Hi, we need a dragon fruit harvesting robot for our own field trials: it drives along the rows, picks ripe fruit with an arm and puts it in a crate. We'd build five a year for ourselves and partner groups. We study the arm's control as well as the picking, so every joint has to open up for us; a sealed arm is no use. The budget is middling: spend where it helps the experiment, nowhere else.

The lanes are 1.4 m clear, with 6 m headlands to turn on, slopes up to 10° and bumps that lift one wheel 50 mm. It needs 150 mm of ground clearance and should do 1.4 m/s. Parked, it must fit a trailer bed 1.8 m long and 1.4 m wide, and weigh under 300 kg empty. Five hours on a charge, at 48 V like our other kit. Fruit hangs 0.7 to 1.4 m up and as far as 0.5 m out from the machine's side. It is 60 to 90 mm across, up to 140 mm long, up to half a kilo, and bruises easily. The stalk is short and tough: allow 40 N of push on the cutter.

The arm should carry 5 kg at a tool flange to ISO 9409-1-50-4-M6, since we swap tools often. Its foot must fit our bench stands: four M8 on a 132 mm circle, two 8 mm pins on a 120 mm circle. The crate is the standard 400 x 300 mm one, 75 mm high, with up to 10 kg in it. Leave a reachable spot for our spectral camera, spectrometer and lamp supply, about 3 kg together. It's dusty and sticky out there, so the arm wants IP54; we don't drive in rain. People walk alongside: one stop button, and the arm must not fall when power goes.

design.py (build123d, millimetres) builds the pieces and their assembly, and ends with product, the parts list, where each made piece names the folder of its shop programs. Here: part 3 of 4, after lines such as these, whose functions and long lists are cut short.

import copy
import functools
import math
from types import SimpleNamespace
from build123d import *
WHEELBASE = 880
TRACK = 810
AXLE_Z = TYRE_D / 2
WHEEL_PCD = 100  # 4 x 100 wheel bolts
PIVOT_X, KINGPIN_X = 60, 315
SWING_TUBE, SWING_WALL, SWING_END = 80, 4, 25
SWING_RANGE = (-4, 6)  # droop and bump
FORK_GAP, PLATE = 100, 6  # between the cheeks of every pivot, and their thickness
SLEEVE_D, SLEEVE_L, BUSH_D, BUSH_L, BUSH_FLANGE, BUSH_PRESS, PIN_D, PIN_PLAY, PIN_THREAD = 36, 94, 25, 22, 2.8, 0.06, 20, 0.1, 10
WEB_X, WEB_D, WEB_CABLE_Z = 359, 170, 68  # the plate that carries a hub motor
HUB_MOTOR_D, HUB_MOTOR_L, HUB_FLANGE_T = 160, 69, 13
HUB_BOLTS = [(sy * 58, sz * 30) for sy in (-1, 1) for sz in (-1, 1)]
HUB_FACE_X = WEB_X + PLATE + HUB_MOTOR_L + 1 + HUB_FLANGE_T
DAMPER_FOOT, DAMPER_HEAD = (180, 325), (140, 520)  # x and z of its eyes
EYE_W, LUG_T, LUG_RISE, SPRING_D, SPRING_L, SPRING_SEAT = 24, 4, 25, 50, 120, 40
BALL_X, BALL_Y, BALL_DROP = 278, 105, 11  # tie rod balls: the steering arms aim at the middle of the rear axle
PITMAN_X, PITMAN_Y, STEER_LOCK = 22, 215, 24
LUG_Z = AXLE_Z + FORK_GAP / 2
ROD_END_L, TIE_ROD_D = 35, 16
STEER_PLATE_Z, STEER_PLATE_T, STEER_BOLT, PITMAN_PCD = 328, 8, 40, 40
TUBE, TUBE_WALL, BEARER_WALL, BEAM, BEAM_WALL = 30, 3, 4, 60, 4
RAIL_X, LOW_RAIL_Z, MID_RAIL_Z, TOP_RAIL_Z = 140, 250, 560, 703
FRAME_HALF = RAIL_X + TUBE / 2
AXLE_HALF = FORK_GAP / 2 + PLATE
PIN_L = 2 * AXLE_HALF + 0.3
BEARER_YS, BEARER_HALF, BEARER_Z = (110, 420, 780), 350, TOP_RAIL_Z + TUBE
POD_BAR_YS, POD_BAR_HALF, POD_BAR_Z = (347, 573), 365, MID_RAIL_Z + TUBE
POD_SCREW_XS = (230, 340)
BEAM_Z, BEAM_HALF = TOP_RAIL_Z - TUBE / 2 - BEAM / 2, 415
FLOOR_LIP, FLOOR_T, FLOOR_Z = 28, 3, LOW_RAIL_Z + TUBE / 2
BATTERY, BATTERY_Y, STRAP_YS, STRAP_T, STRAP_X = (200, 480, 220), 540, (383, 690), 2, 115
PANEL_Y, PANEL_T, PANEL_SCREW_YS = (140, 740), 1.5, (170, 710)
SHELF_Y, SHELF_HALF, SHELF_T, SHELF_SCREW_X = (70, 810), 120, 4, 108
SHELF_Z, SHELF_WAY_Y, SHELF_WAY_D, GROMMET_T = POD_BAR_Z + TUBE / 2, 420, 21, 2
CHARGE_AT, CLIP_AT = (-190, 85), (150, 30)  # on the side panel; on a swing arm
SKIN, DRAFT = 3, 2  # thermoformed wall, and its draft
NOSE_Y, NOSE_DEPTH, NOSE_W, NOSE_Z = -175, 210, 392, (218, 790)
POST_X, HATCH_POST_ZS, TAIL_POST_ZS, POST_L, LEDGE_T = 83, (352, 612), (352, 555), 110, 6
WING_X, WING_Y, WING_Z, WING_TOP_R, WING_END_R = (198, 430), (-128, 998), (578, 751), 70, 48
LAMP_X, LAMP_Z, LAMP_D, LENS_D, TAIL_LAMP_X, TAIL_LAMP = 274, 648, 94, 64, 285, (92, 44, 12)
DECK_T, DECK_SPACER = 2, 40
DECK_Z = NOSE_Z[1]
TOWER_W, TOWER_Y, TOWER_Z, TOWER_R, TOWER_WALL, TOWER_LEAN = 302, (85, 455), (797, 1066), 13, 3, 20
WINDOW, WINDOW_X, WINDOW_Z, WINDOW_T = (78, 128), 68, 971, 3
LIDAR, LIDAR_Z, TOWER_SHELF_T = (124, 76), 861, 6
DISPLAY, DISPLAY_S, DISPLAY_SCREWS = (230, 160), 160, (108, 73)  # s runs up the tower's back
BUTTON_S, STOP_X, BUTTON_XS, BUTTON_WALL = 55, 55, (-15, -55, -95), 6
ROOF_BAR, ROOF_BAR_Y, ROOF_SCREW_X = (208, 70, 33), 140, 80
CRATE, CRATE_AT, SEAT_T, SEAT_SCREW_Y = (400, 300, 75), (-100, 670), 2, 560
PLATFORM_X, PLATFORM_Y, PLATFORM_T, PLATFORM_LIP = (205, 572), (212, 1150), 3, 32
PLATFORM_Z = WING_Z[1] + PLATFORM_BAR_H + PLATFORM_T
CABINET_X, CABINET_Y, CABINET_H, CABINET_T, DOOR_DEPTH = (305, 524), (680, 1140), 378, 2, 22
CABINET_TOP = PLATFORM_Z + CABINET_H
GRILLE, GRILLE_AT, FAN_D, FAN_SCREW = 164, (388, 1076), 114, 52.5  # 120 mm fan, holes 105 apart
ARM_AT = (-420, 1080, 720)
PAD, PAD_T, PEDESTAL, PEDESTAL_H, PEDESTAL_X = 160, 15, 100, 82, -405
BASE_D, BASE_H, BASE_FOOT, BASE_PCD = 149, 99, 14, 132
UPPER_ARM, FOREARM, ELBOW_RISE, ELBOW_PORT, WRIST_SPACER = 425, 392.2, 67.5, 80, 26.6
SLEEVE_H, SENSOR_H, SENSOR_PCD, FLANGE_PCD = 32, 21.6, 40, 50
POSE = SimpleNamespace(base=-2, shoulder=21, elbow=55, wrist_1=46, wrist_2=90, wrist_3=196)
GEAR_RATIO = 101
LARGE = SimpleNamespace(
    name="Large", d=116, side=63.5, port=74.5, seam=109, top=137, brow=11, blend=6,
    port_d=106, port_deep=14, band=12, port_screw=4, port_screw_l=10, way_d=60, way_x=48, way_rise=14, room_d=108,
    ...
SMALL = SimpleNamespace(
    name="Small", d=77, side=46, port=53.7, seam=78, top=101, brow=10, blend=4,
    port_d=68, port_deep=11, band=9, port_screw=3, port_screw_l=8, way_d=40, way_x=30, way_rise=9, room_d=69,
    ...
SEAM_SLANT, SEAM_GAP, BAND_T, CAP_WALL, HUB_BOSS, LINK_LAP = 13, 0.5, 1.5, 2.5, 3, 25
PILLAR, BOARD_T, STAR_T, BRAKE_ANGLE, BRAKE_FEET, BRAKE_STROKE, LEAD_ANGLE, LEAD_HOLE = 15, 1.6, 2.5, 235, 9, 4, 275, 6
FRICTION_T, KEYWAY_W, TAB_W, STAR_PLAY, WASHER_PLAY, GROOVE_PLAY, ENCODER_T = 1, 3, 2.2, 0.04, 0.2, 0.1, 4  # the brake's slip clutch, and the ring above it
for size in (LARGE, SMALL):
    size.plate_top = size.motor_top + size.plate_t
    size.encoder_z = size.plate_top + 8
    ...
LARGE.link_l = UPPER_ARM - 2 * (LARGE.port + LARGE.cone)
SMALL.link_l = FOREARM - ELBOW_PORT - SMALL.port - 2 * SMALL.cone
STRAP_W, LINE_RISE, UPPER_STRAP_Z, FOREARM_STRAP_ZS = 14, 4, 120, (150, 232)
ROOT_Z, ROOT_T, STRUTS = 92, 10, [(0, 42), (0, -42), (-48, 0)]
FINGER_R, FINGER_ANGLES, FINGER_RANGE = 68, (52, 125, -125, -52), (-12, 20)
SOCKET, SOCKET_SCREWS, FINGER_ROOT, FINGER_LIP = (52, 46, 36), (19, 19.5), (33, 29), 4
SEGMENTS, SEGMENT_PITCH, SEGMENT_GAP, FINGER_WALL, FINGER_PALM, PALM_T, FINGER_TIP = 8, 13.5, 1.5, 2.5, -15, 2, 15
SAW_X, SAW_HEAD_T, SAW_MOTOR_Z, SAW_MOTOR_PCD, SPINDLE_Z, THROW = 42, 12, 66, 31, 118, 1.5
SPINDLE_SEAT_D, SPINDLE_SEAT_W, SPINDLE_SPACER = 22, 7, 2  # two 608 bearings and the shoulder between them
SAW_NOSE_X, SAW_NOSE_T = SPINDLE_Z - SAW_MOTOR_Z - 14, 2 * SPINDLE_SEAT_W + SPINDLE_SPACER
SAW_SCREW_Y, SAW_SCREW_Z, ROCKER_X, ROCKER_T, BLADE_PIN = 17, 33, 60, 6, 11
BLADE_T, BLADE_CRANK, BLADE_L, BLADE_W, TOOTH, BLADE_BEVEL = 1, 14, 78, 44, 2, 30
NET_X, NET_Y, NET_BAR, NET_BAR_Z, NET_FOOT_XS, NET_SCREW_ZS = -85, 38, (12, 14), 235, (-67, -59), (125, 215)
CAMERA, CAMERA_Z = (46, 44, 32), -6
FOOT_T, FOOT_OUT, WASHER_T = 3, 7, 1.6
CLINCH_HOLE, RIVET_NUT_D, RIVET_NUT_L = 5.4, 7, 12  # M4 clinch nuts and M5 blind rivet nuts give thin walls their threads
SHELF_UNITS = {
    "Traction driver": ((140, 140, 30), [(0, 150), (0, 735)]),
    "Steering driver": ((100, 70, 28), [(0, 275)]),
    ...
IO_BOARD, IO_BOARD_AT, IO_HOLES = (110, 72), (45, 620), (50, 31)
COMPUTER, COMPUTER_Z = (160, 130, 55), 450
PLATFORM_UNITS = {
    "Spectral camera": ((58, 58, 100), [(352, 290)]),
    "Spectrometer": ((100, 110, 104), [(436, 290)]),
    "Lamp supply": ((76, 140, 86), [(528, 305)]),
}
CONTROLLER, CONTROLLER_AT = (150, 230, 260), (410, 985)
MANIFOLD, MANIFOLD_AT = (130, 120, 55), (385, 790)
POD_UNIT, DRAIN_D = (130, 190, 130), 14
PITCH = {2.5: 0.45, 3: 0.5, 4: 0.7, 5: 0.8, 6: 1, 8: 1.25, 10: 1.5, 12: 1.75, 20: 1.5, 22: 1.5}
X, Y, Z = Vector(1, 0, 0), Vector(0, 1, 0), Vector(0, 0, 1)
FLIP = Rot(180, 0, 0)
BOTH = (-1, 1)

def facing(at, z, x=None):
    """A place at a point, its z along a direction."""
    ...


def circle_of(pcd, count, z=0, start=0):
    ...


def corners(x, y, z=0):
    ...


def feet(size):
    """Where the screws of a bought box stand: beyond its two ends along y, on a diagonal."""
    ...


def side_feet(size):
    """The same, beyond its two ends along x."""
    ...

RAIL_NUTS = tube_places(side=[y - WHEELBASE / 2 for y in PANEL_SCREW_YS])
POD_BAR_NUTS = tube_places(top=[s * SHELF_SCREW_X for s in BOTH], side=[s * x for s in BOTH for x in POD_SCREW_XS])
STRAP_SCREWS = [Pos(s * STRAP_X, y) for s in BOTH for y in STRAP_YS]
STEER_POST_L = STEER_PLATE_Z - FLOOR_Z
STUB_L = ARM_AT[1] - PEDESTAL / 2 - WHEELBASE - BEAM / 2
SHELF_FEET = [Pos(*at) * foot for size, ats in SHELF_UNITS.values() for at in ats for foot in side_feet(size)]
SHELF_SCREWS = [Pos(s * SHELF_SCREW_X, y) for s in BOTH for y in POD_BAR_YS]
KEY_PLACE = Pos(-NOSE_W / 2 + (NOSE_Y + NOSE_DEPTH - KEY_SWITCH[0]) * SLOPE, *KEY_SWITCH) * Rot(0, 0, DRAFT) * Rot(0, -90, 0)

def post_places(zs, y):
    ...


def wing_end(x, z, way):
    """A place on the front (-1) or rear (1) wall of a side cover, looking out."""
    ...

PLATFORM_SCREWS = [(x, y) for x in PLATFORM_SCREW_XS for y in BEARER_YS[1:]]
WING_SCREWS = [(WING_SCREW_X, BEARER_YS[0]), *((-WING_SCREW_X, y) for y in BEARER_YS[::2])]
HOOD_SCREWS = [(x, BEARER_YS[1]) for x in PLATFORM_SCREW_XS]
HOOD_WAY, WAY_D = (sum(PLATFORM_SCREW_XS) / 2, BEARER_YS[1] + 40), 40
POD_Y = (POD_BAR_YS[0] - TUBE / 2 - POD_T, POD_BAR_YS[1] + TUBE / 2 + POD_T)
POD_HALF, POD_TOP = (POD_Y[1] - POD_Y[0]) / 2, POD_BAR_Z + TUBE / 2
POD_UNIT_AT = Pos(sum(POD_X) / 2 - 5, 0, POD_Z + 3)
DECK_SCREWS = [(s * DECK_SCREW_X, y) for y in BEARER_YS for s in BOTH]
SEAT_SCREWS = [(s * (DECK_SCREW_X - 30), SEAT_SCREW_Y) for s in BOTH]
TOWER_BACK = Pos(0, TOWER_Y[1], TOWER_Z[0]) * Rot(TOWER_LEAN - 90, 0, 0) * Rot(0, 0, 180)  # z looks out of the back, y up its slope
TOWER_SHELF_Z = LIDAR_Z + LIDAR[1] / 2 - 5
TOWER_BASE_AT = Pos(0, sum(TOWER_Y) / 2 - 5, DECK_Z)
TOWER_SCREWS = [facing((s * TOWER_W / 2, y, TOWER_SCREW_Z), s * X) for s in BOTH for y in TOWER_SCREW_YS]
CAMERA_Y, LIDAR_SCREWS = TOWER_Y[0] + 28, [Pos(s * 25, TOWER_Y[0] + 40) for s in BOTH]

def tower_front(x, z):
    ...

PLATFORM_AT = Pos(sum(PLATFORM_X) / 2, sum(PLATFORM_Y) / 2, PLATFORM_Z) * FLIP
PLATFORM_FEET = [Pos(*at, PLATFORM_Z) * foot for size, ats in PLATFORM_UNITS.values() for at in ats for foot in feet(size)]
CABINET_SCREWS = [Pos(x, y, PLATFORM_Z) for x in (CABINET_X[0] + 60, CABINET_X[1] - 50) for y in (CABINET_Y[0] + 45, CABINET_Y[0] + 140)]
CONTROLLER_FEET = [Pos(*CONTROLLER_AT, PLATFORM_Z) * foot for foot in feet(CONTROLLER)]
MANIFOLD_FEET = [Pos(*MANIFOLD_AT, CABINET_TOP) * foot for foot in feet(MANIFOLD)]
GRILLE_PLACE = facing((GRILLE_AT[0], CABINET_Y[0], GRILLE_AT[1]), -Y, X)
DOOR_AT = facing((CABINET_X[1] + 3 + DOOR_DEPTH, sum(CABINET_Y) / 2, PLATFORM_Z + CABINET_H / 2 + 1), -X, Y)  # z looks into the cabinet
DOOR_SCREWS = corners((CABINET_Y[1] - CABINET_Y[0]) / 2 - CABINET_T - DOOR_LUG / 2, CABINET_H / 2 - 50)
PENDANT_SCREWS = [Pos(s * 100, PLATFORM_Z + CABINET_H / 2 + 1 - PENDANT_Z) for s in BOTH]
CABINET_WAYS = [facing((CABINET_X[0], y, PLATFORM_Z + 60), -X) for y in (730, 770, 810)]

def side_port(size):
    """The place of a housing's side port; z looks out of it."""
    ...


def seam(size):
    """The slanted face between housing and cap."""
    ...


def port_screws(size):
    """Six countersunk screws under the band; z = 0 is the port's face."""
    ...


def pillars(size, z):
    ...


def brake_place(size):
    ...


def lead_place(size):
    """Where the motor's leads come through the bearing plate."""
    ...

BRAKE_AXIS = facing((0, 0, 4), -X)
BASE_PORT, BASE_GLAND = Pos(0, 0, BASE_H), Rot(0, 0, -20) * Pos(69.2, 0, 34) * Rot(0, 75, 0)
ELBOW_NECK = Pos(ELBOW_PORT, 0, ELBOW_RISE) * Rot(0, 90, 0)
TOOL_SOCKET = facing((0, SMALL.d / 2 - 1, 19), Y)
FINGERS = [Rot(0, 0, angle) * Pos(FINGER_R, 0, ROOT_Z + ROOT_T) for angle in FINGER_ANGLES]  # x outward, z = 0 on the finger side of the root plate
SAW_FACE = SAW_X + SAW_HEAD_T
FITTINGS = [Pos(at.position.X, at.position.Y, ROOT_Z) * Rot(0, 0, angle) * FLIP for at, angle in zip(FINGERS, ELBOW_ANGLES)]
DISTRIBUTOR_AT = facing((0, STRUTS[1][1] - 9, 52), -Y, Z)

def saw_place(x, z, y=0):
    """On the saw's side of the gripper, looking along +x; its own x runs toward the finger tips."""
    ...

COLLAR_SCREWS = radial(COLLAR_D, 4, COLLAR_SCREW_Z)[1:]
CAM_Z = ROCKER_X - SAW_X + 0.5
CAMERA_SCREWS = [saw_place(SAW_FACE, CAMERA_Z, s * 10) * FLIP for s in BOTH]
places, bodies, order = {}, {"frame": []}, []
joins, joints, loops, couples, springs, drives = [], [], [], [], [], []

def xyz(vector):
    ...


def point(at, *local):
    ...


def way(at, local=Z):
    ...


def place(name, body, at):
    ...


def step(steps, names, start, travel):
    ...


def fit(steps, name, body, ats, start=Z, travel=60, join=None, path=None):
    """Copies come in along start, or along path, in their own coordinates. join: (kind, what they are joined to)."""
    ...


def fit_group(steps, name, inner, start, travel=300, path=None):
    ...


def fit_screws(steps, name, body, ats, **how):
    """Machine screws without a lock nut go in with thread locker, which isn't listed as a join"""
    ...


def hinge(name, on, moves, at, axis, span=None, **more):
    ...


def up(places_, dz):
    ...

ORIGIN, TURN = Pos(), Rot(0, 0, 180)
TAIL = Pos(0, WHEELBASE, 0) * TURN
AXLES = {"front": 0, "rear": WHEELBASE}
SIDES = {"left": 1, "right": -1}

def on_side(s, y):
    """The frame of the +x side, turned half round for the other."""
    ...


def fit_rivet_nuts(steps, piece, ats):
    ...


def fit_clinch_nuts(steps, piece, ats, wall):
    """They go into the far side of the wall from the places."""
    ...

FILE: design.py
def weld_frame():
    inset, middle = AXLE_HALF - PLATE / 2, WHEELBASE / 2
    plates = fit(order, "Bulkhead", "frame", [Pos(0, -inset), Pos(0, inset), TAIL * Pos(0, inset), TAIL * Pos(0, -inset)])
    rails = lambda z: [on_side(s, middle) * Pos(RAIL_X, 0, z) for s in BOTH]
    low = fit(order, "Low rail", "frame", rails(LOW_RAIL_Z), X, join=("weld", *plates[1:3]))
    mid = fit(order, "Middle rail", "frame", rails(MID_RAIL_Z), X, join=("weld", *plates))
    floor = fit(order, "Battery floor", "frame", Pos(0, 0, FLOOR_Z), X, 400, join=("weld", *low))
    posts = [fit(order, "Steering post", "frame", Pos(s * RAIL_X, PITMAN_Y, FLOOR_Z + STEER_POST_L / 2) * Rot(90, 0, 0), s * X, join=("weld", rail)) for s, rail in zip(BOTH, low)]
    fit(order, "Steering plate", "frame", Pos(0, PITMAN_Y, STEER_PLATE_Z), X, 400, join=("weld", *posts))
    for s, rail in zip(BOTH, mid):
        lugs = [facing((s * DAMPER_HEAD[0], y + k * (EYE_W + LUG_T) / 2 - LUG_T / 2, DAMPER_HEAD[1]), Y, X) for y in AXLES.values() for k in BOTH]
        fit(order, "Damper lug", "frame", lugs, Y, 40, join=("weld", rail))
    bars = fit(order, "Pod bar", "frame", [Pos(0, y, POD_BAR_Z) * Rot(0, 0, turn) for y, turn in zip(POD_BAR_YS, (-90, 90))], Z, 200, join=("weld", *mid))
    top = fit(order, "Top rail", "frame", rails(TOP_RAIL_Z), Z, join=("weld", *plates))
    bearers = fit(order, "Bearer", "frame", [Pos(0, y, BEARER_Z) * Rot(0, 0, 90) for y in BEARER_YS], Z, join=("weld", *top))
    beam = fit(order, "Arm beam", "frame", Pos(0, WHEELBASE, BEAM_Z) * Rot(0, 0, 90), Y, 700, join=("weld", *top))
    stub = fit(order, "Arm stub", "frame", Pos(BEAM / 2 - BEAM_HALF, WHEELBASE + BEAM / 2 + STUB_L / 2, BEAM_Z), Y, join=("weld", beam))
    post = fit(order, "Pedestal", "frame", Pos(PEDESTAL_X, ARM_AT[1], ARM_AT[2] - PAD_T - PEDESTAL_H / 2) * Rot(90, 0, 0), -Z, join=("weld", stub))
    pad = fit(order, "Arm pad", "frame", Pos(*ARM_AT), join=("weld", post))
    for tubes, name, nuts in ((low, "Low rail", RAIL_NUTS), (mid, "Middle rail", RAIL_NUTS), (bars, "Pod bar", POD_BAR_NUTS)):
        for tube, at in zip(tubes, places[name]):
            fit_rivet_nuts(order, tube, [at * p for p in nuts])
    for tube, row in zip(bearers, BEARER_YS):
        screws = DECK_SCREWS + WING_SCREWS + PLATFORM_SCREWS + [(-x, y) for x, y in HOOD_SCREWS]
        fit_rivet_nuts(order, tube, [Pos(x, y, BEARER_Z + TUBE / 2) for x, y in screws if y == row])
    fit_rivet_nuts(order, floor, up(STRAP_SCREWS, FLOOR_Z + FLOOR_T))
    return pad


def fit_pin(body, at):
    """A pivot pin whose head lies at the place."""
    fit(order, "Pivot pin", body, at, Z, 120)
    far = at * Pos(0, 0, -PIN_L) * FLIP
    fit(order, "Pin washer", body, far, Z, 20)
    fit_screws(order, "Hexagon screw M10x20", body, far * Pos(0, 0, LUG_T))


def fit_hub_motor(steps, body, wheel, web):
    motor, flange = place("Hub motor", body, web * Pos(0, 0, PLATE)), place("Hub flange", wheel, web * Pos(0, 0, HUB_FACE_X - WEB_X))
    step(steps, [motor, flange], way(web), 100)
    fit_screws(steps, "Cap screw M8x20", body, [web * Pos(*p) * FLIP for p in HUB_BOLTS])
    hinge(wheel, body, wheel, web.position, X)
    drives.append({"joint": wheel, "by": [motor, flange], "rated": 55, "peak": 150, "speed": 360, "brake": True})  # 1.27 N m, 50:1, 87 % efficient


def fit_damper(corner, axle, s, swing):
    y, outward = AXLES[axle], -Y if axle == "front" else Y
    foot, head = Vector(s * DAMPER_FOOT[0], y, DAMPER_FOOT[1]), Vector(s * DAMPER_HEAD[0], y, DAMPER_HEAD[1])
    line, steps = (head - foot).normalized(), []
    lower, upper = facing(foot, line, Y.cross(line)), facing(head, -line, Y.cross(-line))
    barrel, piston = f"{corner} damper", f"{corner} damper rod"
    fit(steps, "Damper body", barrel, lower)
    coil = fit(steps, f"{axle.title()} spring", barrel, lower * Pos(0, 0, SPRING_SEAT), Z, 130)
    fit(steps, "Damper rod", piston, upper, -Z, 140)  # the rod stays in its body, and only the upper seat comes off for the spring
    fit_group(order, barrel, steps, s * X, path=[[s * 12, 0, 2], [s * 120, 0, 60]])
    for eye, body in ((foot, swing), (head, "frame")):
        bolt = facing(eye + outward * (EYE_W / 2 + LUG_T), outward)
        fit_screws(order, "Cap screw M8x45", body, bolt)
        fit(order, "Lock nut M8", body, bolt * Pos(0, 0, -EYE_W - 2 * LUG_T) * FLIP, Z, 16)
    hinge(f"{corner} damper eye", swing, barrel, foot, s * Y, (-5, 8))
    joints.append({"name": f"{corner} damper stroke", "type": "slide", "on": barrel, "moves": piston, "at": xyz(head), "axis": xyz(line), "range": [-14, 10]})
    loops.append({"between": [piston, "frame"], "at": xyz(head), "axis": xyz(Y)})
    springs.append({"copy": coil, "from": [barrel, point(lower, 0, 0, SPRING_SEAT)], "to": [piston, point(lower, 0, 0, SPRING_SEAT + SPRING_L)]})


def fit_corner(axle, side):
    corner, s, steered = f"{axle} {side}", SIDES[side], axle == "front"
    swing, knuckle, wheel = f"{corner} swing arm", f"{corner} knuckle", f"{corner} wheel"
    here, steps = on_side(s, AXLES[axle]), []
    pivot, kingpin, web = here * Pos(PIVOT_X, 0, AXLE_Z), here * Pos(KINGPIN_X, 0, AXLE_Z), here * facing((WEB_X, 0, AXLE_Z), X, Y)
    tube = fit(steps, f"{axle.title()} swing arm", swing, pivot)
    sleeves = [pivot * Rot(90, 0, 0)] + [kingpin] * steered
    sleeve_names = fit(steps, "Pivot sleeve", swing, sleeves, Z, 100, join=("weld", tube))
    fit(steps, "Damper lug", swing, [here * facing((DAMPER_FOOT[0], k * (EYE_W + LUG_T) / 2 + LUG_T / 2, DAMPER_FOOT[1]), -Y, X) for k in BOTH], Y, 30, join=("weld", tube))
    if not steered:
        fit(steps, "Motor web", swing, web, join=("weld", tube))
    fit(steps, "Cable clip", swing, Pos(s * CLIP_AT[0], AXLES[axle] + CLIP_AT[1] * (1 if steered else -1), AXLE_Z + SWING_TUBE / 2), Z, 20, join=("glue", tube))
    for at, sleeve in zip(sleeves, sleeve_names):
        fit(steps, "Pivot bush", swing, [at * turn * Pos(0, 0, SLEEVE_L / 2) for turn in (ORIGIN, FLIP)], Z, 30, join=("press", sleeve))
    if not steered:
        fit_hub_motor(steps, swing, wheel, web)
    fit_group(order, swing, steps, s * X, 200)
    fit_pin("frame", facing(pivot.position + Y * AXLE_HALF * (-1 if steered else 1), -Y if steered else Y))
    hinge(f"{corner} suspension", "frame", swing, pivot.position, -s * Y, SWING_RANGE)  # the stops inside the damper end its travel
    fit_damper(corner, axle, s, swing)
    if steered:
        steps = []
        plate = fit(steps, "Motor web", knuckle, web)
        fit(steps, "Knuckle lug", knuckle, kingpin * Pos(0, 0, -AXLE_HALF), -X, join=("weld", plate))
        fit(steps, "Steering lug", knuckle, kingpin * (Pos(0, 0, FORK_GAP / 2) if s > 0 else Pos(0, 0, AXLE_HALF) * FLIP), -X, join=("weld", plate))
        fit_hub_motor(steps, knuckle, wheel, web)
        fit_group(order, knuckle, steps, s * X, 120)
        fit_pin(knuckle, kingpin * Pos(0, 0, AXLE_HALF))
        hinge(f"{side} kingpin", swing, knuckle, kingpin.position, Z)


def fit_steering():
    top, under = Pos(0, PITMAN_Y, STEER_PLATE_Z + STEER_PLATE_T), Pos(0, PITMAN_Y, LUG_Z)
    motor, flange = place("Steering motor", "frame", top), place("Steering flange", "pitman", under * Pos(0, 0, PLATE))
    step(order, [motor, flange], Z, 500)
    fit_screws(order, "Cap screw M8x16", "frame", [top * p for p in corners(STEER_BOLT, STEER_BOLT, 8)])
    fit(order, "Pitman arm", "pitman", under, -Z, 120)
    fit_screws(order, "Cap screw M6x16", "pitman", [under * p * FLIP for p in circle_of(PITMAN_PCD, 4, start=45)])
    hinge("steering", "frame", "pitman", under.position, Z, (-STEER_LOCK, STEER_LOCK))
    drives.append({"joint": "steering", "by": [motor, flange], "rated": 54, "peak": 150, "speed": 30, "brake": True})  # 0.32 N m, 200:1, 85 % efficient
    for side, s in SIDES.items():
        tie, steps = f"{side} tie rod", []
        inner, outer = on_side(s, BALL_Y) * Pos(PITMAN_X, 0, LUG_Z - BALL_DROP), on_side(s, BALL_Y) * Pos(BALL_X, 0, LUG_Z - BALL_DROP) * TURN
        fit(steps, "Tie rod", tie, inner * Pos(ROD_END_L, 0, 0) * Rot(0, 90, 0))
        for ball, holder in ((inner, "pitman"), (outer, f"front {side} knuckle")):
            end = []
            step(end, [place("Rod end", tie, ball), place("Ball stud", holder, ball)], Z, 0)
            fit(end, "Thin nut M10", tie, ball * Pos(ROD_END_L - 5, 0, 0) * Rot(0, 90, 0), Z, 30)
            fit_group(steps, f"{holder} {side} rod end", end, way(ball, -X), 30)
        fit_group(order, tie, steps, Z, path=[[0, 0, -21], [0, 45, 0], [s * 450, 0, 0]])
        for ball, holder in ((inner, "pitman"), (outer, f"front {side} knuckle")):
            fit(order, "Lock nut M10", holder, ball * Pos(0, 0, BALL_DROP + PLATE), Z, 20)
        joints.append({"name": f"{side} tie rod ball", "type": "ball", "on": "pitman", "moves": tie, "at": point(inner), "axis": xyz(Z), "range": {"tilt": [-8, 8], "lean": [-8, 8], "turn": [-40, 40]}})
        loops.append({"between": [tie, f"front {side} knuckle"], "type": "ball", "at": point(outer), "axis": xyz(Z)})


def fit_unit(steps, name, at, screw_places, screw_name="Cap screw M4x8", **how):
    piece = fit(steps, name, "frame", at, **how)
    fit_screws(steps, screw_name, "frame", [at * p * Pos(0, 0, FOOT_T) for p in screw_places])
    return piece


def fit_board(steps, name, body, at, holes_):
    fit(steps, "Pillar", body, [at * p for p in holes_], Z, 12)
    fit(steps, name, body, at * Pos(0, 0, PILLAR))
    fit_screws(steps, "Cap screw M3x6", body, up([at * p for p in holes_], PILLAR + BOARD_T))


def fit_electrics():
    floor = Pos(0, 0, FLOOR_Z + FLOOR_T)
    fit(order, "Battery", "frame", floor * Pos(0, BATTERY_Y), X, 400)
    fit(order, "Battery strap", "frame", [floor * Pos(0, y) for y in STRAP_YS], Z, 550)
    fit_screws(order, "Cap screw M5x10", "frame", up([floor * p for p in STRAP_SCREWS], STRAP_T))
    steps, top = [], Pos(0, 0, SHELF_Z + SHELF_T)
    shelf = fit(steps, "Shelf", "frame", Pos(0, 0, SHELF_Z))
    fit_clinch_nuts(steps, shelf, [top * p for p in SHELF_FEET], SHELF_T)
    fit(steps, "Shelf grommet", "frame", top * Pos(0, SHELF_WAY_Y), Z, 12, join=("press", shelf))
    for name, (size, ats) in SHELF_UNITS.items():
        for at in ats:
            fit_unit(steps, name, top * Pos(*at), side_feet(size), "Cap screw M4x10")
    fit_board(steps, "IO board", "frame", top * Pos(*IO_BOARD_AT), corners(*IO_HOLES))
    fit_group(order, "shelf", steps, X, path=[[0, 0, 4], [600, 0, 0]])
    fit_screws(order, "Button screw M5x10", "frame", [top * p for p in SHELF_SCREWS])
    for end in (ORIGIN, TAIL):
        fit_unit(order, "Computer", end * facing((0, -AXLE_HALF, COMPUTER_Z), -Y, X), side_feet(COMPUTER))
    for s, name in zip(BOTH, ("Compressor", "Receiver")):
        panel = on_side(s, sum(PANEL_Y) / 2) * facing((FRAME_HALF, 0, (LOW_RAIL_Z + MID_RAIL_Z) / 2), X, Y)
        if s > 0:
            steps = []
            fit(steps, "Socket panel", "frame", panel)
            fit_switch(steps, "Charging socket", panel * Pos(*CHARGE_AT, PANEL_T), PANEL_T)
            fit_group(order, "socket panel", steps, X, 60)
        else:
            fit(order, "Side panel", "frame", panel)
        fit_screws(order, "Button screw M5x8", "frame", [panel * p for p in corners((PANEL_SCREW_YS[1] - PANEL_SCREW_YS[0]) / 2, (MID_RAIL_Z - LOW_RAIL_Z) / 2, PANEL_T)])
        pod, steps = on_side(s, sum(POD_Y) / 2), []
        wall = fit(steps, "Pod wall", "frame", pod)
        base = fit(steps, "Pod floor", "frame", pod, -Z, join=("weld", wall))
        fit_clinch_nuts(steps, base, [pod * POD_UNIT_AT * p for p in side_feet(POD_UNIT)], 3)
        fit_unit(steps, name, pod * POD_UNIT_AT, side_feet(POD_UNIT), travel=260)
        fit_group(order, f"{name} pod", steps, s * X)
        fit_screws(order, "Button screw M5x8", "frame", [pod * facing((x, k * POD_HALF, POD_BAR_Z), k * Y) for x in POD_SCREW_XS for k in BOTH])


def fit_on_plastic(steps, name, ats):
    fit(steps, "Large washer M6", "frame", ats, Z, 10)
    fit_screws(steps, name, "frame", up(ats, WASHER_T))


def fit_switch(steps, name, at, wall):
    fit(steps, name, "frame", at)
    fit(steps, "Panel nut M22", "frame", at * Pos(0, 0, -wall) * FLIP, Z, 32)

def fit_covers():
    for side, s in SIDES.items():
        steps = []
        fit(steps, "Cabinet side cover" if s > 0 else "Arm side cover", "frame", ORIGIN)
        head, tail = wing_end(s * LAMP_X, LAMP_Z, -1), wing_end(s * TAIL_LAMP_X, LAMP_Z, 1)
        step(steps, [place("Headlamp", "frame", head), place("Headlamp lens", "frame", head)], way(head), 40)
        fit(steps, "Thin nut M20", "frame", head * Pos(0, 0, -SKIN) * FLIP, Z, 20)
        fit(steps, "Tail lamp", "frame", tail)
        fit(steps, "Thin nut M12", "frame", tail * Pos(0, 0, -SKIN) * FLIP, Z, 20)
        fit_group(order, f"{side} side cover", steps, Z, 250)
    fit_screws(order, "Button screw M5x10", "frame", [Pos(x, y, WING_Z[1]) for x, y in WING_SCREWS])
    fit(order, "Cable hood", "frame", Pos(-HOOD_WAY[0], BEARER_YS[1], WING_Z[1]))
    fit_screws(order, "Button screw M5x16", "frame", [Pos(-x, y, WING_Z[1] + 4) for x, y in HOOD_SCREWS])
    for end, cover_name, ledge_name, door, zs in ((ORIGIN, "Nose cover", "Hatch ledge", "Hatch", HATCH_POST_ZS), (TAIL, "Tail cover", "Tail ledge", "Tail panel", TAIL_POST_ZS)):
        nose, steps = end is ORIGIN, []
        fit(order, "Cover post", "frame", [end * p for p in post_places(zs, -AXLE_HALF)], Z, 20)
        cover = fit(steps, cover_name, "frame", end)
        fit(steps, ledge_name, "frame", end * Pos(0, NOSE_Y + SKIN), Y, 250, join=("glue", cover))
        if nose:
            fit_switch(steps, "Key switch", KEY_PLACE, SKIN)
        fit_group(order, cover_name, steps, way(end, -Y))
        if nose:
            fit_screws(order, "Countersunk screw M6x16", "frame", post_places(zs[:1], NOSE_Y + SKIN))
        fit(order, door, "frame", end * Pos(0, NOSE_Y), -Y)
        fit_on_plastic(order, "Button screw M6x20", [end * p for p in post_places(zs[nose:], NOSE_Y)])
    fit(order, "Deck post", "frame", [Pos(*p, DECK_Z - DECK_T - DECK_SPACER) for p in DECK_SCREWS], Z, 20)
    steps = []
    deck = fit(steps, "Deck", "frame", ORIGIN)
    fit_clinch_nuts(steps, deck, [Pos(*p, DECK_Z) for p in SEAT_SCREWS], DECK_T)
    fit_group(order, "deck", steps, Z, 60)
    fit_clinch_nuts(order, fit(order, "Tower base", "frame", TOWER_BASE_AT), up(TOWER_SCREWS, -TOWER_WALL), 3)
    fit(order, "Crate seat", "frame", Pos(*CRATE_AT, DECK_Z))
    fit_screws(order, "Button screw M5x12", "frame", [Pos(*p, DECK_Z + dz) for p, dz in zip(DECK_SCREWS, (3, 3, 3, 3, SEAT_T, 0))])
    fit_screws(order, "Button screw M4x8", "frame", [Pos(*p, DECK_Z + SEAT_T) for p in SEAT_SCREWS])


def fit_tower():
    steps, shelf, roof, screen = [], Pos(0, 0, TOWER_SHELF_Z), Pos(0, ROOF_BAR_Y, TOWER_Z[1]), TOWER_BACK * Pos(0, DISPLAY_S)
    tower = fit(steps, "Tower", "frame", ORIGIN)
    fit(steps, "Window", "frame", [tower_front(s * WINDOW_X, WINDOW_Z) for s in BOTH], join=("glue", tower))
    cameras = [shelf * Pos(s * WINDOW_X, CAMERA_Y) for s in BOTH]
    fit(steps, "Tower camera", "frame", up(cameras, TOWER_SHELF_T), path=[(0, 70, 0), (0, 0, -260)])
    fit_on_plastic(steps, "Cap screw M6x16", [p * FLIP for p in cameras])
    fit(steps, "Lidar", "frame", tower_front(0, LIDAR_Z), Z, 80)
    fit(steps, "Cap screw M4x12", "frame", up([shelf * p for p in LIDAR_SCREWS], TOWER_SHELF_T), Z, 200)
    fit(steps, "Antenna", "frame", roof * Pos(0, -8), join=("glue", tower))
    fit(steps, "Roof bar", "frame", roof)
    fit_screws(steps, "Tapping screw 3.5x13", "frame", [roof * Pos(s * ROOF_SCREW_X, 25, -TOWER_WALL) * FLIP for s in BOTH])
    fit_switch(steps, "Stop button", TOWER_BACK * Pos(STOP_X, BUTTON_S), BUTTON_WALL)
    for x in BUTTON_XS:
        fit_switch(steps, "Push button", TOWER_BACK * Pos(x, BUTTON_S), BUTTON_WALL)
    step(steps, [place("Display", "frame", screen), place("Screen", "frame", screen)], way(screen), 50)
    fit_screws(steps, "Tapping screw 3.5x13", "frame", [screen * p for p in corners(*DISPLAY_SCREWS, 5)])
    fit_group(order, "tower", steps, Z, 60)
    fit_screws(order, "Button screw M4x8", "frame", TOWER_SCREWS)


def fit_platform():
    fit(order, "Platform bar", "frame", [Pos(0, y, WING_Z[1]) for y in BEARER_YS[1:]])
    steps = []
    platform = fit(steps, "Platform", "frame", PLATFORM_AT)
    fit_clinch_nuts(steps, platform, PLATFORM_FEET + CONTROLLER_FEET, PLATFORM_T)
    fit_rivet_nuts(steps, platform, CABINET_SCREWS)
    fit(steps, "Platform grommet", "frame", Pos(*HOOD_WAY, PLATFORM_Z), Z, 12, join=("press", platform))
    fit_group(order, "platform", steps, Z, 60)
    fit_screws(order, "Cap screw M5x45", "frame", [Pos(*p, PLATFORM_Z) for p in PLATFORM_SCREWS])
    for name, (size, (at,)) in PLATFORM_UNITS.items():
        fit_unit(order, name, Pos(*at, PLATFORM_Z), feet(size))
    steps, lug_face = [], [DOOR_AT * p * Pos(0, 0, DOOR_DEPTH + 3) * FLIP for p in DOOR_SCREWS]
    shell = fit(steps, "Cabinet shell", "frame", ORIGIN)
    fit(steps, "Cabinet back", "frame", ORIGIN, -X, 250, join=("weld", shell))
    for lug, at in zip(fit(steps, "Door lug", "frame", up(lug_face, -LUG_T), join=("weld", shell)), lug_face):
        fit_rivet_nuts(steps, lug, [at])
    fit(steps, "Fan", "frame", GRILLE_PLACE * Pos(0, 0, -CABINET_T), path=[(0, 0, -60), (250, 0, 0)])
    fit(steps, "Grille", "frame", GRILLE_PLACE)
    fit_screws(steps, "Button screw M4x20", "frame", [GRILLE_PLACE * p for p in corners(FAN_SCREW, FAN_SCREW, 8)])
    fit(steps, "Cable gland", "frame", CABINET_WAYS)
    fit(steps, "Thin nut M20", "frame", [p * Pos(0, 0, -CABINET_T) * FLIP for p in CABINET_WAYS], Z, 20)
    fit_clinch_nuts(steps, shell, MANIFOLD_FEET, CABINET_T)
    fit_unit(steps, "Valve block", Pos(*MANIFOLD_AT, CABINET_TOP), feet(MANIFOLD))
    fit_group(order, "cabinet", steps, Z, 60)
    fit_screws(order, "Cap screw M5x10", "frame", up(CABINET_SCREWS, CABINET_T))
    fit(order, "Arm controller", "frame", Pos(*CONTROLLER_AT, PLATFORM_Z + CABINET_T), X, 250)
    fit(order, "Cap screw M4x10", "frame", up(CONTROLLER_FEET, CABINET_T + FOOT_T), path=[(0, 0, 14), (220, 0, 0)])
    fit(order, "Door post", "frame", lug_face, Z, 20)
    steps = []
    fit(steps, "Cabinet door", "frame", DOOR_AT)
    fit(steps, "Pendant", "frame", DOOR_AT * Pos(0, PENDANT_SCREWS[0].position.Y) * FLIP)
    fit_screws(steps, "Cap screw M5x10", "frame", up([DOOR_AT * p for p in PENDANT_SCREWS], CABINET_T))
    fit_group(order, "door", steps, X, 60)
    fit_screws(order, "Button screw M5x10", "frame", [DOOR_AT * p * FLIP for p in DOOR_SCREWS])


def fit_wheels():
    for axle, y in AXLES.items():
        for side, s in SIDES.items():
            wheel, middle = f"{axle} {side} wheel", on_side(s, y) * facing((TRACK / 2, 0, AXLE_Z), X, Y)
            step(order, [place("Rim", wheel, middle), place("Tyre", wheel, facing(middle.position, X, Y))], s * X, 200)
            fit_screws(order, "Hexagon screw M10x16", wheel, [middle * p for p in circle_of(WHEEL_PCD, 4, HUB_FACE_X - TRACK / 2 + 4, 45)])


# The arm's chain. HOUSING[k] and OUTPUT[k] share origin and axis; the joint's angle lies between them
BASE = Pos(*ARM_AT)
OUTPUT, HOUSING = {1: BASE * BASE_PORT}, {}
HOUSING[1] = OUTPUT[1] * Rot(0, 0, 90 + POSE.base)
OUTPUT[2] = HOUSING[1] * side_port(LARGE)
HOUSING[2] = OUTPUT[2] * Rot(0, 0, -90 - POSE.shoulder)
HOUSING[3] = HOUSING[2] * Pos(UPPER_ARM, 0) * TURN
OUTPUT[3] = HOUSING[2] * Pos(UPPER_ARM, 0) * Rot(0, 0, -POSE.elbow)
ELBOW = OUTPUT[3] * FLIP
HOUSING[4] = ELBOW * Pos(FOREARM, 0, ELBOW_RISE - SMALL.side) * TURN
OUTPUT[4] = HOUSING[4] * TURN * Rot(0, 0, POSE.wrist_1)
SPACER = OUTPUT[4] * Pos(0, 0, -WRIST_SPACER)
HOUSING[5] = SPACER * side_port(SMALL).inverse()
OUTPUT[5] = HOUSING[5] * Rot(0, 0, POSE.wrist_2)
HOUSING[6] = OUTPUT[5] * side_port(SMALL).inverse()
OUTPUT[6] = HOUSING[6] * Rot(0, 0, POSE.wrist_3)
SLEEVE = OUTPUT[6] * FLIP
TOOL = SLEEVE * Pos(0, 0, SLEEVE_H + SENSOR_H)
UPPER_LINK, FOREARM_LINK = HOUSING[2] * side_port(LARGE), ELBOW * ELBOW_NECK
# number: joint, size, the housing's body, the hub's body, range about the pose. The controller keeps the arm off the carrier and off itself
ARM_JOINTS = {
    1: ("base", LARGE, "shoulder", "frame", (-360, 360)),
    2: ("shoulder", LARGE, "upper arm", "shoulder", (-360, 360)),
    3: ("elbow", LARGE, "upper arm", "forearm", (POSE.elbow - 160, POSE.elbow + 160)),
    4: ("wrist 1", SMALL, "forearm", "wrist 1", (-360, 360)),
    5: ("wrist 2", SMALL, "wrist 1", "wrist 2", (-360, 360)),
    6: ("wrist 3", SMALL, "wrist 2", "hand", (-360, 360)),
}


def fit_bearing(steps, name, at, fixed, turning, start, seat=None):
    """Both rings in one step; the outer one is pressed into its seat."""
    outer, inner = place(f"{name} outer ring", fixed, at), place(f"{name} inner ring", turning, at)
    step(steps, [outer, inner], start, 100)
    joins.extend([[outer, seat, "press"]] * bool(seat))
    return inner


def build_module(k):
    """One joint, built on the bench."""
    joint, size, held, out, span = ARM_JOINTS[k]
    n, spin, at, hub_at, steps = size.name, f"{joint} rotor", HOUSING[k], OUTPUT[k], []
    level, axis, bearing = (lambda z: at * Pos(0, 0, z)), Vector(way(at)), f"Bearing {size.bearing_name}"
    case = fit(steps, f"{n} housing", held, at)
    front = fit_bearing(steps, bearing, level(size.web_z - size.bearing[2]), held, spin, axis, case)
    coil = fit(steps, f"{n} stator", held, at, Z, 100, join=("glue", case))
    inner = []
    shaft = fit(inner, f"{n} shaft", spin, at, join=("press", front))
    magnets = fit(inner, f"{n} rotor", spin, level(size.stator_z[0]), join=("glue", shaft))
    fit_group(steps, spin, inner, axis, 130)
    inner = []
    plate = fit(inner, f"{n} bearing plate", held, at)
    joins.append([fit_bearing(inner, bearing, level(size.rear_bearing_z), held, spin, -axis, plate), shaft, "press"])
    fit(inner, "Lead grommet", held, at * lead_place(size), Z, 10, join=("press", plate))
    brake, solenoid = f"{joint} brake", at * brake_place(size)
    pair = [place("Brake solenoid", held, solenoid), place("Brake pin", brake, solenoid)]
    step(inner, pair, axis, 30)
    fit_screws(inner, "Cap screw M2.5x6", held, [solenoid * Pos(-1.5, s * BRAKE_FEET, 1.5) for s in BOTH])
    fit_group(steps, f"{joint} bearing plate", inner, axis, 70)
    fit(steps, "Long pillar", held, [at * p for p in pillars(size, size.plate_top)], Z, 20)
    fit(steps, f"{n} friction washer", spin, level(size.clutch_z))
    star = fit(steps, f"{n} star wheel", f"{joint} star wheel", level(size.star_z) * Rot(0, 0, BRAKE_ANGLE + 30))
    washer = fit(steps, f"{n} friction washer", spin, level(size.star_z + STAR_T))
    fit(steps, f"{n} disc spring", spin, level(size.disc_z))
    fit(steps, f"{n} circlip", spin, level(size.clip_z), join=("snap", shaft))
    fit(steps, f"{n} motor encoder", spin, level(size.encoder_z), join=("glue", shaft))
    flexspline, ring, wave = place(f"{n} reducer ring", held, at), place(f"{n} reducer output", out, hub_at), place(f"{n} wave generator", spin, at)
    step(steps, [flexspline, ring, wave], -axis, 40)
    joins.append([wave, shaft, "press"])
    fit_screws(steps, f"Cap screw M{size.screw}x{size.gear_screw_l}", held, [at * p * FLIP for p in circle_of(size.gear_pcd, 6, size.gear_z[0], 30)])
    inner = []
    hub = fit(inner, f"{n} hub", out, hub_at)
    tube = fit(inner, f"{n} cable tube", out, hub_at * Pos(0, 0, -size.hub_web), join=("glue", hub))
    fit_group(steps, f"{joint} hub", inner, -axis, 120)
    fit_screws(steps, f"Cap screw M{size.screw}x{size.hub_screw_l}", out, [hub_at * p * FLIP for p in circle_of(size.ring_pcd, 6, -size.hub_web)])
    fit(steps, f"{n} output encoder", out, hub_at * Pos(0, 0, size.board_z + BOARD_T), join=("glue", tube))
    fit(steps, f"{n} board", held, level(size.board_z))
    fit(steps, "Pillar", held, [at * p for p in pillars(size, size.board_z + BOARD_T)], Z, 12)
    fit(steps, f"{n} gasket", held, at * seam(size), join=("glue", case))
    fit(steps, f"{n} cap", held, at)
    fit(steps, "Sealing washer M3", held, [at * p for p in pillars(size, size.cap_seat)], Z, 20)
    fit_screws(steps, f"Cap screw M3x{size.cap_screw_l}", held, [at * p for p in pillars(size, size.cap_seat + 0.5)])
    parent, child = (out, held) if k < 3 else (held, out)
    hinge(joint, parent, child, at.position, axis, span)
    hinge(spin, held, spin, at.position, axis)
    hinge(f"{joint} clutch", spin, f"{joint} star wheel", at.position, axis, holds_by=[washer, star])
    couples.append({"follows": spin, "drive": joint, "ratio": -GEAR_RATIO if k < 3 else GEAR_RATIO, "between": [wave, flexspline if k < 3 else ring], "unit": True})
    rated, peak = (100, 150) if size is LARGE else (21, 28)  # 1.4 and 0.3 N m at the motors, 101:1, 70 % efficient; the peak is the controller's limit
    drives.append({"joint": joint, "by": [coil, magnets], "rated": rated, "peak": peak, "speed": 180, "brake": True})
    joints.append({"name": brake, "type": "slide", "on": held, "moves": brake, "at": point(solenoid * BRAKE_AXIS), "axis": way(solenoid, -X), "range": [0, BRAKE_STROKE]})
    drives.append({"joint": brake, "by": pair, "rated": 1.5, "peak": 3, "speed": 200})  # the coil only pulls; its own spring pushes
    return steps


def close_port(size, body, at):
    fit_screws(order, f"Countersunk screw M{size.port_screw}x{size.port_screw_l}", body, [at * p for p in port_screws(size)])
    order.append({"put": [place(f"{size.name} band", body, at * Pos(0, 0, -size.band))], "in_place": "opened"})  # it is stretched over the housing into its seat


def fit_link(size, body, at, far):
    steps, n = [], size.name
    tube = fit(steps, f"{n} link tube", body, at * Pos(0, 0, size.cone))
    fit(steps, f"{n} link end", body, [at, far], -Z, join=("glue", tube))
    fit_group(order, f"{body} tube", steps, way(at), 40)
    close_port(size, body, at)
    return tube


def fit_arm(pad):
    fit(order, "Dowel 8x20", "frame", [BASE * p for p in circle_of(BASE_PCD - 12, 2, -12)], Z, 20, join=("glue", pad))
    fit(order, "Arm base", "frame", BASE)
    fit_screws(order, "Cap screw M8x25", "frame", [BASE * p for p in circle_of(BASE_PCD, 4, BASE_FOOT, 45)])
    fit(order, "Base plug", "frame", BASE * BASE_GLAND)
    for k in (1, 2):
        fit_group(order, f"joint {k}", build_module(k), way(OUTPUT[k]), 40)
        close_port(LARGE, ARM_JOINTS[k][3], OUTPUT[k])
    elbow_port, wrist_port = HOUSING[3] * side_port(LARGE), HOUSING[4] * side_port(SMALL)
    upper = fit_link(LARGE, "upper arm", UPPER_LINK, elbow_port)
    fit_group(order, "joint 3", build_module(3), way(UPPER_LINK), 40)
    close_port(LARGE, "upper arm", elbow_port)
    fit(order, "Elbow", "forearm", ELBOW, Z, 40)
    close_port(LARGE, "forearm", OUTPUT[3])
    fore = fit_link(SMALL, "forearm", FOREARM_LINK, wrist_port)
    fit_group(order, "joint 4", build_module(4), way(FOREARM_LINK), 40)
    close_port(SMALL, "forearm", wrist_port)
    fit(order, "Wrist spacer", "wrist 1", SPACER, -Z, 40)
    close_port(SMALL, "wrist 1", OUTPUT[4])
    for k, at in ((5, SPACER), (6, OUTPUT[5])):
        fit_group(order, f"joint {k}", build_module(k), way(at, -Z), 40)
        close_port(SMALL, ARM_JOINTS[k][2], at)
    steps = []
    fit(steps, "Tool sleeve", "hand", SLEEVE)
    fit(steps, "Force sensor", "hand", TOOL)
    fit_screws(steps, "Cap screw M4x12", "hand", [SLEEVE * p * FLIP for p in circle_of(SENSOR_PCD, 4, SLEEVE_H - 5, 45)])
    fit(steps, "Tool socket", "hand", SLEEVE * TOOL_SOCKET)
    fit_group(order, "tool flange", steps, way(TOOL), 40)
    close_port(SMALL, "hand", OUTPUT[6])
    for name, body, link, tube, zs in (("Upper arm strap", "upper arm", UPPER_LINK, upper, [UPPER_STRAP_Z]), ("Forearm strap", "forearm", FOREARM_LINK * TURN, fore, FOREARM_STRAP_ZS)):
        for z in zs:
            tie = place(name, body, link * Pos(0, 0, z))
            order.append({"put": [tie], "in_place": "wound"})
            joins.append([tie, tube, "tie"])


def build_saw():
    steps, at = [], TOOL * saw_place(SAW_X, SAW_MOTOR_Z)
    pivot, axis = at * Pos(SPINDLE_Z - SAW_MOTOR_Z, 0), Vector(way(at))
    head = fit(steps, "Saw head", "hand", at)
    motor, shaft = place("Saw motor", "hand", at), place("Saw motor shaft", "saw rotor", at)
    step(steps, [motor, shaft], -axis, 40)
    fit_screws(steps, "Cap screw M3x12", "hand", [at * p for p in circle_of(SAW_MOTOR_PCD, 4, SAW_HEAD_T - 4, 45)])
    cam = fit(steps, "Eccentric", "saw rotor", at)
    fit(steps, "Set screw", "saw rotor", at * facing((0, 8, CAM_Z - 4), Y), Z, 12)
    fit(steps, "Cam bearing", "saw rotor", at * Pos(THROW, 0, CAM_Z), join=("press", cam))  # only its inner ring turns with the motor; the outer rolls in the fork
    rings = [fit_bearing(steps, "Bearing 608", pivot, "hand", "rocker", -axis, head)]
    fit(steps, "Spindle spacer", "rocker", pivot * Pos(0, 0, SPINDLE_SEAT_W), Z, 20)  # so that the screw clamps the inner rings and not the balls
    rings.append(fit_bearing(steps, "Bearing 608", pivot * Pos(0, 0, SAW_NOSE_T - SPINDLE_SEAT_W), "hand", "rocker", axis, head))
    spindle = fit(steps, "Saw spindle", "rocker", pivot, join=("press", *rings))
    fit(steps, "Washer M4", "rocker", pivot * FLIP, Z, 10)
    fit_screws(steps, "Button screw M4x6", "rocker", pivot * FLIP * Pos(0, 0, 1))
    lever_at = pivot * Pos(0, 0, ROCKER_X - SAW_X)
    lever = fit(steps, "Rocker", "rocker", lever_at, join=("press", spindle))
    fit(steps, "Dowel 3x8", "rocker", lever_at * Pos(BLADE_PIN, 0), join=("press", lever))
    fit(steps, "Saw blade", "rocker", lever_at * Pos(0, 0, ROCKER_T))
    fit_screws(steps, "Hexagon screw M6x8", "rocker", lever_at * Pos(0, 0, ROCKER_T + BLADE_T))
    hinge("saw", "hand", "saw rotor", at.position, axis)
    hinge("blade", "hand", "rocker", pivot.position, axis)
    loops.append({"between": ["rocker", "saw rotor"], "type": "slot", "at": point(at, THROW, 0, CAM_Z + 2.5), "axis": xyz(axis), "along": way(at, X)})
    drives.append({"joint": "saw", "by": [motor, shaft], "rated": 0.25, "peak": 0.75, "speed": 24000})
    return steps


def fit_gripper():
    fit(order, "Dowel 6x12", "hand", TOOL * Pos(FLANGE_PCD / 2, 0, -6), Z, 15, join=("press", "Force sensor-1"))
    fit(order, "Coupling", "hand", TOOL, Z, 30)
    fit(order, "Cap screw M6x16", "hand", [TOOL * p for p in circle_of(FLANGE_PCD, 4, 10, 45)], Z, 45)
    steps, inner = [], []
    fit(steps, "Gripper chassis", "hand", TOOL)
    plate = fit(steps, "Root plate", "hand", TOOL)
    fit(steps, "Insert M5", "hand", [TOOL * at * Pos(0, 0, -ROOT_T) * FLIP for at in FINGERS], Z, 10, join=("stake", plate))  # melted in
    fit_screws(steps, "Tapping screw 4.2x19", "hand", [TOOL * Pos(x, y, ROOT_Z + ROOT_T - 4) for x, y in STRUTS])
    for k, at in enumerate(FINGERS):
        name, halves = f"finger {k + 1}", []
        finger = fit(halves, "Finger", name, TOOL * at)
        fit(halves, "Finger palm", name, TOOL * at * Location(Plane.YZ.offset(FINGER_PALM)), -Z, 20, join=("glue", finger))
        fit_group(steps, name, halves, way(TOOL), 40)
        socket = fit(steps, "Finger socket", "hand", TOOL * at, Z, 170)
        fit_screws(steps, "Tapping screw 2.9x19", "hand", [TOOL * at * p * FLIP for p in corners(*SOCKET_SCREWS, -ROOT_T)])
        fit(steps, "Air fitting", "hand", TOOL * FITTINGS[k], Z, 10)
        hinge(name, "hand", name, point(TOOL * at, FINGER_PALM, 0, SOCKET[2] + 1), way(TOOL * at, -Y), FINGER_RANGE, flexes=finger)  # it curls all along, not at one hinge
        drives.append({"joint": name, "by": [socket, finger], "rated": 0.8, "peak": 1.1, "speed": 40})  # 0.3 MPa in the chambers; one valve works all four
    fit_group(steps, "saw", build_saw(), way(TOOL, X), 120)
    camera = TOOL * saw_place(SAW_FACE + 8, CAMERA_Z)
    fit(inner, "Camera bracket", "hand", TOOL)
    fit(inner, "Wrist camera", "hand", camera)
    fit_screws(inner, "Cap screw M3x12", "hand", [TOOL * p for p in CAMERA_SCREWS])
    fit_group(steps, "wrist camera", inner, way(TOOL, X), 40)
    fit_screws(steps, "Tapping screw 3.5x32", "hand", [TOOL * saw_place(SAW_FACE + 8, SAW_SCREW_Z, s * SAW_SCREW_Y) for s in BOTH])
    fit(steps, "Net bar", "hand", [TOOL * Pos(0, s * NET_Y) for s in BOTH], -X)
    fit_screws(steps, "Tapping screw 2.9x19", "hand", [TOOL * Pos(x, s * NET_Y, ROOT_Z - NET_BAR[0]) * FLIP for x in NET_FOOT_XS for s in BOTH])
    net = TOOL * facing((NET_X, 0, sum(NET_SCREW_ZS) / 2), -X, Z)
    fit(steps, "Net", "hand", net)
    fit_screws(steps, "Tapping screw 2.9x9.5", "hand", [net * p for p in corners((NET_SCREW_ZS[1] - NET_SCREW_ZS[0]) / 2, NET_Y, 0.5)])
    fit_group(order, "gripper", steps, way(TOOL), 80)
    fit_screws(order, "Button screw M4x12", "hand", [TOOL * p for p in COLLAR_SCREWS])
    fit(order, "Air distributor", "hand", TOOL * DISTRIBUTOR_AT)
    fit(order, "Tapping screw 2.9x13", "hand", TOOL * DISTRIBUTOR_AT * Pos(0, 0, 6), Z, 35)


ARM_PAD = weld_frame()
for axle in AXLES:
    for side in SIDES:
        fit_corner(axle, side)
fit_steering()
fit_electrics()
fit_covers()
fit_tower()
fit_platform()
fit_wheels()
fit_arm(ARM_PAD)
fit_gripper()
fit(order, "Crate", "frame", Pos(*CRATE_AT, DECK_Z + SEAT_T), Z, 30, join=("rests", "Crate seat-1"))


def copies(name, piece):
    return [at * piece for at in places[name]]


# ---- What each piece is
def made(material, finish, *names, **more):
    return {name: {"folder": name.lower().replace(" ", "_"), "material": material, "finish": finish, **more} for name in names}


def both(*names):
    return [f"{size} {name}" for name in names for size in ("Large", "Small")]


def bought(what, finish, grams, material=None, threads=(), **more):
    return {"bought": what, "finish": finish, "grams": grams, **({"material": material} if material else {}), **({"threads": list(threads)} if threads else {}), **more}


def female(ats, d, depth):
    return [{"male": False, "d": d, "pitch": PITCH[d], "from": point(at), "to": point(at, 0, 0, -depth)} for at in ats]


def male(d, length, at=ORIGIN):
    return [{"male": True, "d": d, "pitch": PITCH[d], "from": point(at), "to": point(at, 0, 0, -length)}]


def spacer(d, length, stud):
    return bought(f"hexagon spacer M{d}x{length}, male and female", "steel", round(0.009 * d * d * length + 1), "stainless steel 303", male(d, stud) + female([Pos(0, 0, length)], d, min(length - 2, 4 * d)))


def module_parts(size, number, motor, grams):
    n, gear, frameless = size.name, f"strain wave reducer size {number}, 101:1, with crossed-roller bearing and seal", f"frameless brushless motor {motor}"
    return {
        f"{n} reducer ring": bought(gear, "steel", grams[0], "alloy steel 42CrMo4"),
        f"{n} reducer output": bought(gear, "steel", grams[1], "alloy steel 42CrMo4", female([p * FLIP for p in circle_of(size.ring_pcd, 6, HUB_BOSS)], size.screw, 11)),
        f"{n} wave generator": bought(gear, "blackened steel", grams[2], "bearing steel 100Cr6"),
        f"{n} stator": bought(frameless, "copper", grams[3], "steel DC01"),
        f"{n} rotor": bought(frameless, "blackened steel", grams[4], "steel DC01"),
        f"{n} disc spring": bought(f"disc spring {size.clutch_d} x {size.seat_d + WASHER_PLAY} x {size.disc_t}, {size.disc_free} high when free", "blackened steel", grams[6], "spring steel", flexible=True),
        f"{n} circlip": bought(f"circlip DIN 471 {size.seat_d} x {size.clip_t}", "blackened steel", grams[7], "spring steel", flexible=True),
        f"{n} motor encoder": bought(f"magnetic encoder ring, bore {size.seat_d}", "black plastic", 10, "stainless steel 430"),
        f"{n} output encoder": bought(f"absolute magnetic encoder ring, bore {size.tube_d}", "black plastic", grams[5], "stainless steel 430"),
        f"Bearing {size.bearing_name} outer ring": {"bought": f"BEARING {size.bearing_name}"},
        f"Bearing {size.bearing_name} inner ring": {"bought": f"BEARING {size.bearing_name}"},
    }


BLACK, WHITE, GREY, ARM_GREY, CAP_BLUE = "#141414 paint", "#e9e9e7 plastic", "#8b8b88 paint", "#77787a paint", "#8fbfdc plastic"
WHEEL = "wheel 5.00-10, steel rim with chevron tyre"
HUB_MOTOR = "sealed brushless hub motor 48 V 400 W with planetary gearbox 50:1, brake and encoder"
STEERING_MOTOR = "servo motor 48 V 100 W with planetary gearbox 200:1, brake and absolute encoder"
DAMPER, BALL_JOINT, SAW_MOTOR = "oil damper 200 x 24 stroke with end stops and spring seats", "ball joint M10 with stud", "brushless motor 42 mm, 24 V 105 W, 4000 rpm"
HEADLAMP, TOUCH_SCREEN, SOLENOID = "LED headlamp 24 V 10 W", "touch screen 10 inch, 24 V 6 W", "brake pin solenoid 48 V 2 W, spring-applied"
SPINDLE_BEARING = "sealed ball bearing 608-2RS, 8 x 22 x 7"
pieces = {
    **made("mild steel S235", BLACK, "Bulkhead", "Low rail", "Middle rail", "Top rail", "Bearer", "Pod bar", "Steering post", "Steering plate", "Battery floor", "Damper lug", "Arm beam",
           "Arm stub", "Pedestal", "Arm pad", "Front swing arm", "Rear swing arm", "Pivot sleeve", "Motor web", "Knuckle lug", "Steering lug", "Pitman arm", "Battery strap", "Platform"),
    **made("mild steel S235", "zinc steel", "Pin washer", "Tie rod"),
    **made("alloy steel 42CrMo4", "zinc steel", "Pivot pin"),
    **made("phosphor bronze", "bronze", "Pivot bush", *both("friction washer")),
    **made("spring steel", BLACK, "Front spring", "Rear spring"),
    **made("aluminium 5052-H32", "aluminium", "Shelf"),
    **made("aluminium 5052-H32", BLACK, "Side panel", "Socket panel", "Tower base", "Crate seat"),
    **made("aluminium 5052-H32", "#e9e9e7 paint", "Deck", "Pod wall", "Pod floor"),
    **made("aluminium 5052-H32", GREY, "Cabinet shell", "Cabinet back", "Cabinet door", "Door lug"),
    **made("ASA", WHITE, "Nose cover", "Tail cover", "Cabinet side cover", "Arm side cover", "Hatch", "Hatch ledge", "Tail ledge"),
    **made("ASA", "#1c2a33 plastic", "Tail panel"),
    **made("acrylic", "#0c0c0e plastic", "Window"),
    **made("PA12", WHITE, "Tower", "Roof bar", "Finger socket"),
    **made("PA12", "#161616 plastic", "Grille", "Cable hood", "Gripper chassis", "Root plate", "Net bar", "Camera bracket"),
    **made("TPE", "#3a3a3c rubber", "Finger"),  # a thermoplastic polyurethane
    **made("rubber NBR", "#3a3a3c rubber", "Finger palm"),
    **made("PA12", CAP_BLUE, *both("cap")),
    **made("PP", "#303030 plastic", "Net", flexible=True),
    **made("rubber EPDM", "black rubber", *both("band")),
    **made("foam", "black rubber", *both("gasket")),  # closed-cell EPDM
    **made("aluminium A356", ARM_GREY, *both("housing"), "Elbow"),
    **made("aluminium 6061-T6", ARM_GREY, "Wrist spacer"),
    **made("aluminium 6061-T6", "aluminium", "Arm base", *both("hub", "cable tube", "bearing plate", "link end", "link tube"), "Tool sleeve", "Coupling"),
    **made("aluminium 6061-T6", BLACK, "Saw head", "Rocker", "Platform bar"),
    **made("steel C45", "steel", *both("shaft"), "Eccentric", "Saw spindle"),
    **made("stainless steel 304", "stainless steel", *both("star wheel")),
    **made("spring steel", "blackened steel", "Saw blade"),
    **made("FR4", "green plastic", *both("board"), "IO board"),
    **module_parts(LARGE, 25, "85 x 13, 48 V 430 W, 1.4 N m", (760, 480, 130, 330, 110, 5, 1.8, 1.8)),
    **module_parts(SMALL, 14, "50 x 8, 48 V 155 W, 0.3 N m", (230, 130, 35, 70, 25, 2, 0.5, 0.7)),
    "Brake solenoid": bought(SOLENOID, "blackened steel", 11, "steel DC01"),
    "Brake pin": bought(SOLENOID, "steel", 1, "stainless steel 420"),
    "Lead grommet": bought("push-in grommet for a 6 mm hole", "black rubber", 0.2, "rubber EPDM"),
    "Force sensor": bought("six-axis force and torque sensor 48 V 1 W with 24 V tool supply, ISO 9409-1-50-4-M6", "aluminium", 180, "aluminium 7075-T6",
                           female(circle_of(FLANGE_PCD, 4, 0, 45), 6, 8) + female([p * FLIP for p in circle_of(SENSOR_PCD, 4, -SENSOR_H, 45)], 4, 9)),
    "Tool socket": bought("M8 socket, 8 pins", "steel", 8, "brass C360", male(8, 8)),
    "Base plug": bought("keyed circular connector M12, 6 pins, 48 V 15 A", "black plastic", 30, "brass C360", male(12, 12)),
    "Upper arm strap": bought("hook-and-loop strap 14 mm", "black fabric", 6, "fabric"),
    "Forearm strap": bought("hook-and-loop strap 14 mm, white", "white fabric", 6, "fabric"),
    "Rim": bought(WHEEL, "#8e9092 paint", 2800, "mild steel S235"),
    "Tyre": bought(WHEEL, "#1e1c1c rubber", 5200, "rubber NR"),
    "Hub motor": bought(HUB_MOTOR, BLACK, 5200, "aluminium A380", female([Pos(*p) * FLIP for p in HUB_BOLTS], 8, 16)),
    "Hub flange": bought(HUB_MOTOR, "steel", 1800, "steel C45", female(circle_of(WHEEL_PCD, 4, start=45), 10, HUB_FLANGE_T)),
    "Steering motor": bought(STEERING_MOTOR, BLACK, 3200, "aluminium 6061-T6"),
    "Steering flange": bought(STEERING_MOTOR, "steel", 600, "steel C45", female([p * FLIP for p in circle_of(PITMAN_PCD, 4, start=45)], 6, 12)),
    "Damper body": bought(DAMPER, BLACK, 320, "mild steel S235"),
    "Damper rod": bought(DAMPER, "chrome", 180, "steel C45"),
    "Rod end": bought(BALL_JOINT, "brass", 70, "steel C45", male(10, 30, facing((ROD_END_L - 12, 0, 0), -X))),
    "Ball stud": bought(BALL_JOINT, "steel", 35, "steel C45", male(10, 20, Pos(0, 0, BALL_DROP) * FLIP)),
    "Battery": bought("LiFePO4 battery pack 48 V 50 Ah with protection board and thermistors", "#20242c plastic", 26000, "ABS"),
    "Traction driver": bought("twin brushless motor driver 48 V, 2 x 30 A, with brake outputs", "aluminium", 650),
    "Steering driver": bought("servo driver 48 V 10 A", "aluminium", 250),
    "Contactor": bought("two-pole contactor 48 V 100 A, coil 24 V", "black plastic", 430),
    "Fuse box": bought("fuse box 58 V with an 80 A main fuse and branch fuses of 40, 40, 15, 10 and 10 A", "black plastic", 220),
    "Converter": bought("DC converter 48 V to 24 V, 400 W, with fused outputs", "aluminium", 900),
    "Safety relay": bought("two-channel safety relay 24 V", "yellow plastic", 220),
    "Computer": bought("fanless computer 24 V 40 W", BLACK, 1400),
    "Compressor": bought("oil-free compressor 24 V 120 W, 6 bar, with pressure switch", "aluminium", 3200),
    "Receiver": bought("air receiver 1.8 l, 10 bar, with relief valve and drain valve", "aluminium", 900, "aluminium 6061-T6"),
    "Arm controller": bought("robot arm controller 48 V 570 W with safety inputs, 24 V outputs and saw driver", "zinc steel", 6500),
    "Pendant": bought("teach pendant 24 V 8 W", CAP_BLUE, 1600, "PC-ABS", female([Pos(p.position.X, 0) * FLIP for p in PENDANT_SCREWS], 5, 10)),
    "Fan": bought("fan 120 mm, 24 V 4 W", "black plastic", 160, "PBT-GF30", female(corners(FAN_SCREW, FAN_SCREW), 4, 25)),
    "Valve block": bought("valve block 24 V 3 W: filter regulator, closed-centre 5/3 valve and vacuum ejector", "#c9ccce paint", 1500),
    "Spectral camera": bought("spectral camera 24 V 5 W", "#d8d8d4 paint", 700),
    "Spectrometer": bought("spectrometer with lamp head, 24 V 20 W", "#b9babb paint", 1500),
    "Lamp supply": bought("lamp supply 24 V 50 W", "#b0b2b4 paint", 700),
    "Cable gland": bought("cable gland M20", "black plastic", 12, "PA6", male(20, 10)),
    "Headlamp": bought(HEADLAMP, "aluminium", 120, "aluminium A380", male(20, 16)),
    "Headlamp lens": bought(HEADLAMP, "#45484b plastic", 35, "PC"),
    "Tail lamp": bought("LED tail lamp 24 V 2 W", "#b3142c plastic", 60, "PC", male(12, 14)),
    "Key switch": bought("key switch 22 mm, 48 V 10 A", "chrome", 60, "zinc", male(22, 30)),
    "Stop button": bought("emergency stop button 22 mm, two channels, 24 V", "red plastic", 50, "PA6", male(22, 30)),
    "Push button": bought("push button 22 mm, 24 V", "#25384f plastic", 30, "PA6", male(22, 30)),
    "Charging socket": bought("charging socket 22 mm with cap, 58 V 20 A", "black plastic", 40, "PA6", male(22, 30)),
    "Rivet nut M5": bought("blind rivet nut M5 for a 7 mm hole, flush head", "zinc steel", 2, "cold-heading steel C10C", female([ORIGIN], 5, RIVET_NUT_L)),
    "Shelf grommet": bought("push-in grommet for a 25 mm hole", "black rubber", 2, "rubber EPDM"),
    "Platform grommet": bought("push-in grommet for a 44 mm hole", "black rubber", 3, "rubber EPDM"),
    "Cable clip": bought("self-adhesive clip for 8 mm cable", "black plastic", 2, "PA6"),
    "Panel nut M22": bought("panel nut M22x1.5", "black plastic", 3, "PA6", female([Pos(0, 0, 5)], 22, 5)),
    "Thin nut M20": bought("gland nut M20x1.5", "steel", 10, "brass C360", female([Pos(0, 0, 5)], 20, 5)),
    "Tower camera": bought("stereo colour and depth camera 5 V 3 W", "black plastic", 150, "aluminium 6061-T6", female([FLIP], 6, 10)),
    "Lidar": bought("solid-state lidar 24 V 8 W", "#101012 plastic", 600, "aluminium A380", female([facing((p.position.X, LIDAR[1] / 2 - 5, TOWER_Y[0] - p.position.Y), Y) for p in LIDAR_SCREWS], 4, 9)),
    "Antenna": bought("GNSS and radio antenna, self-adhesive", "black plastic", 70, "ABS"),
    "Display": bought(TOUCH_SCREEN, "#1c2038 plastic", 650, "ABS"),
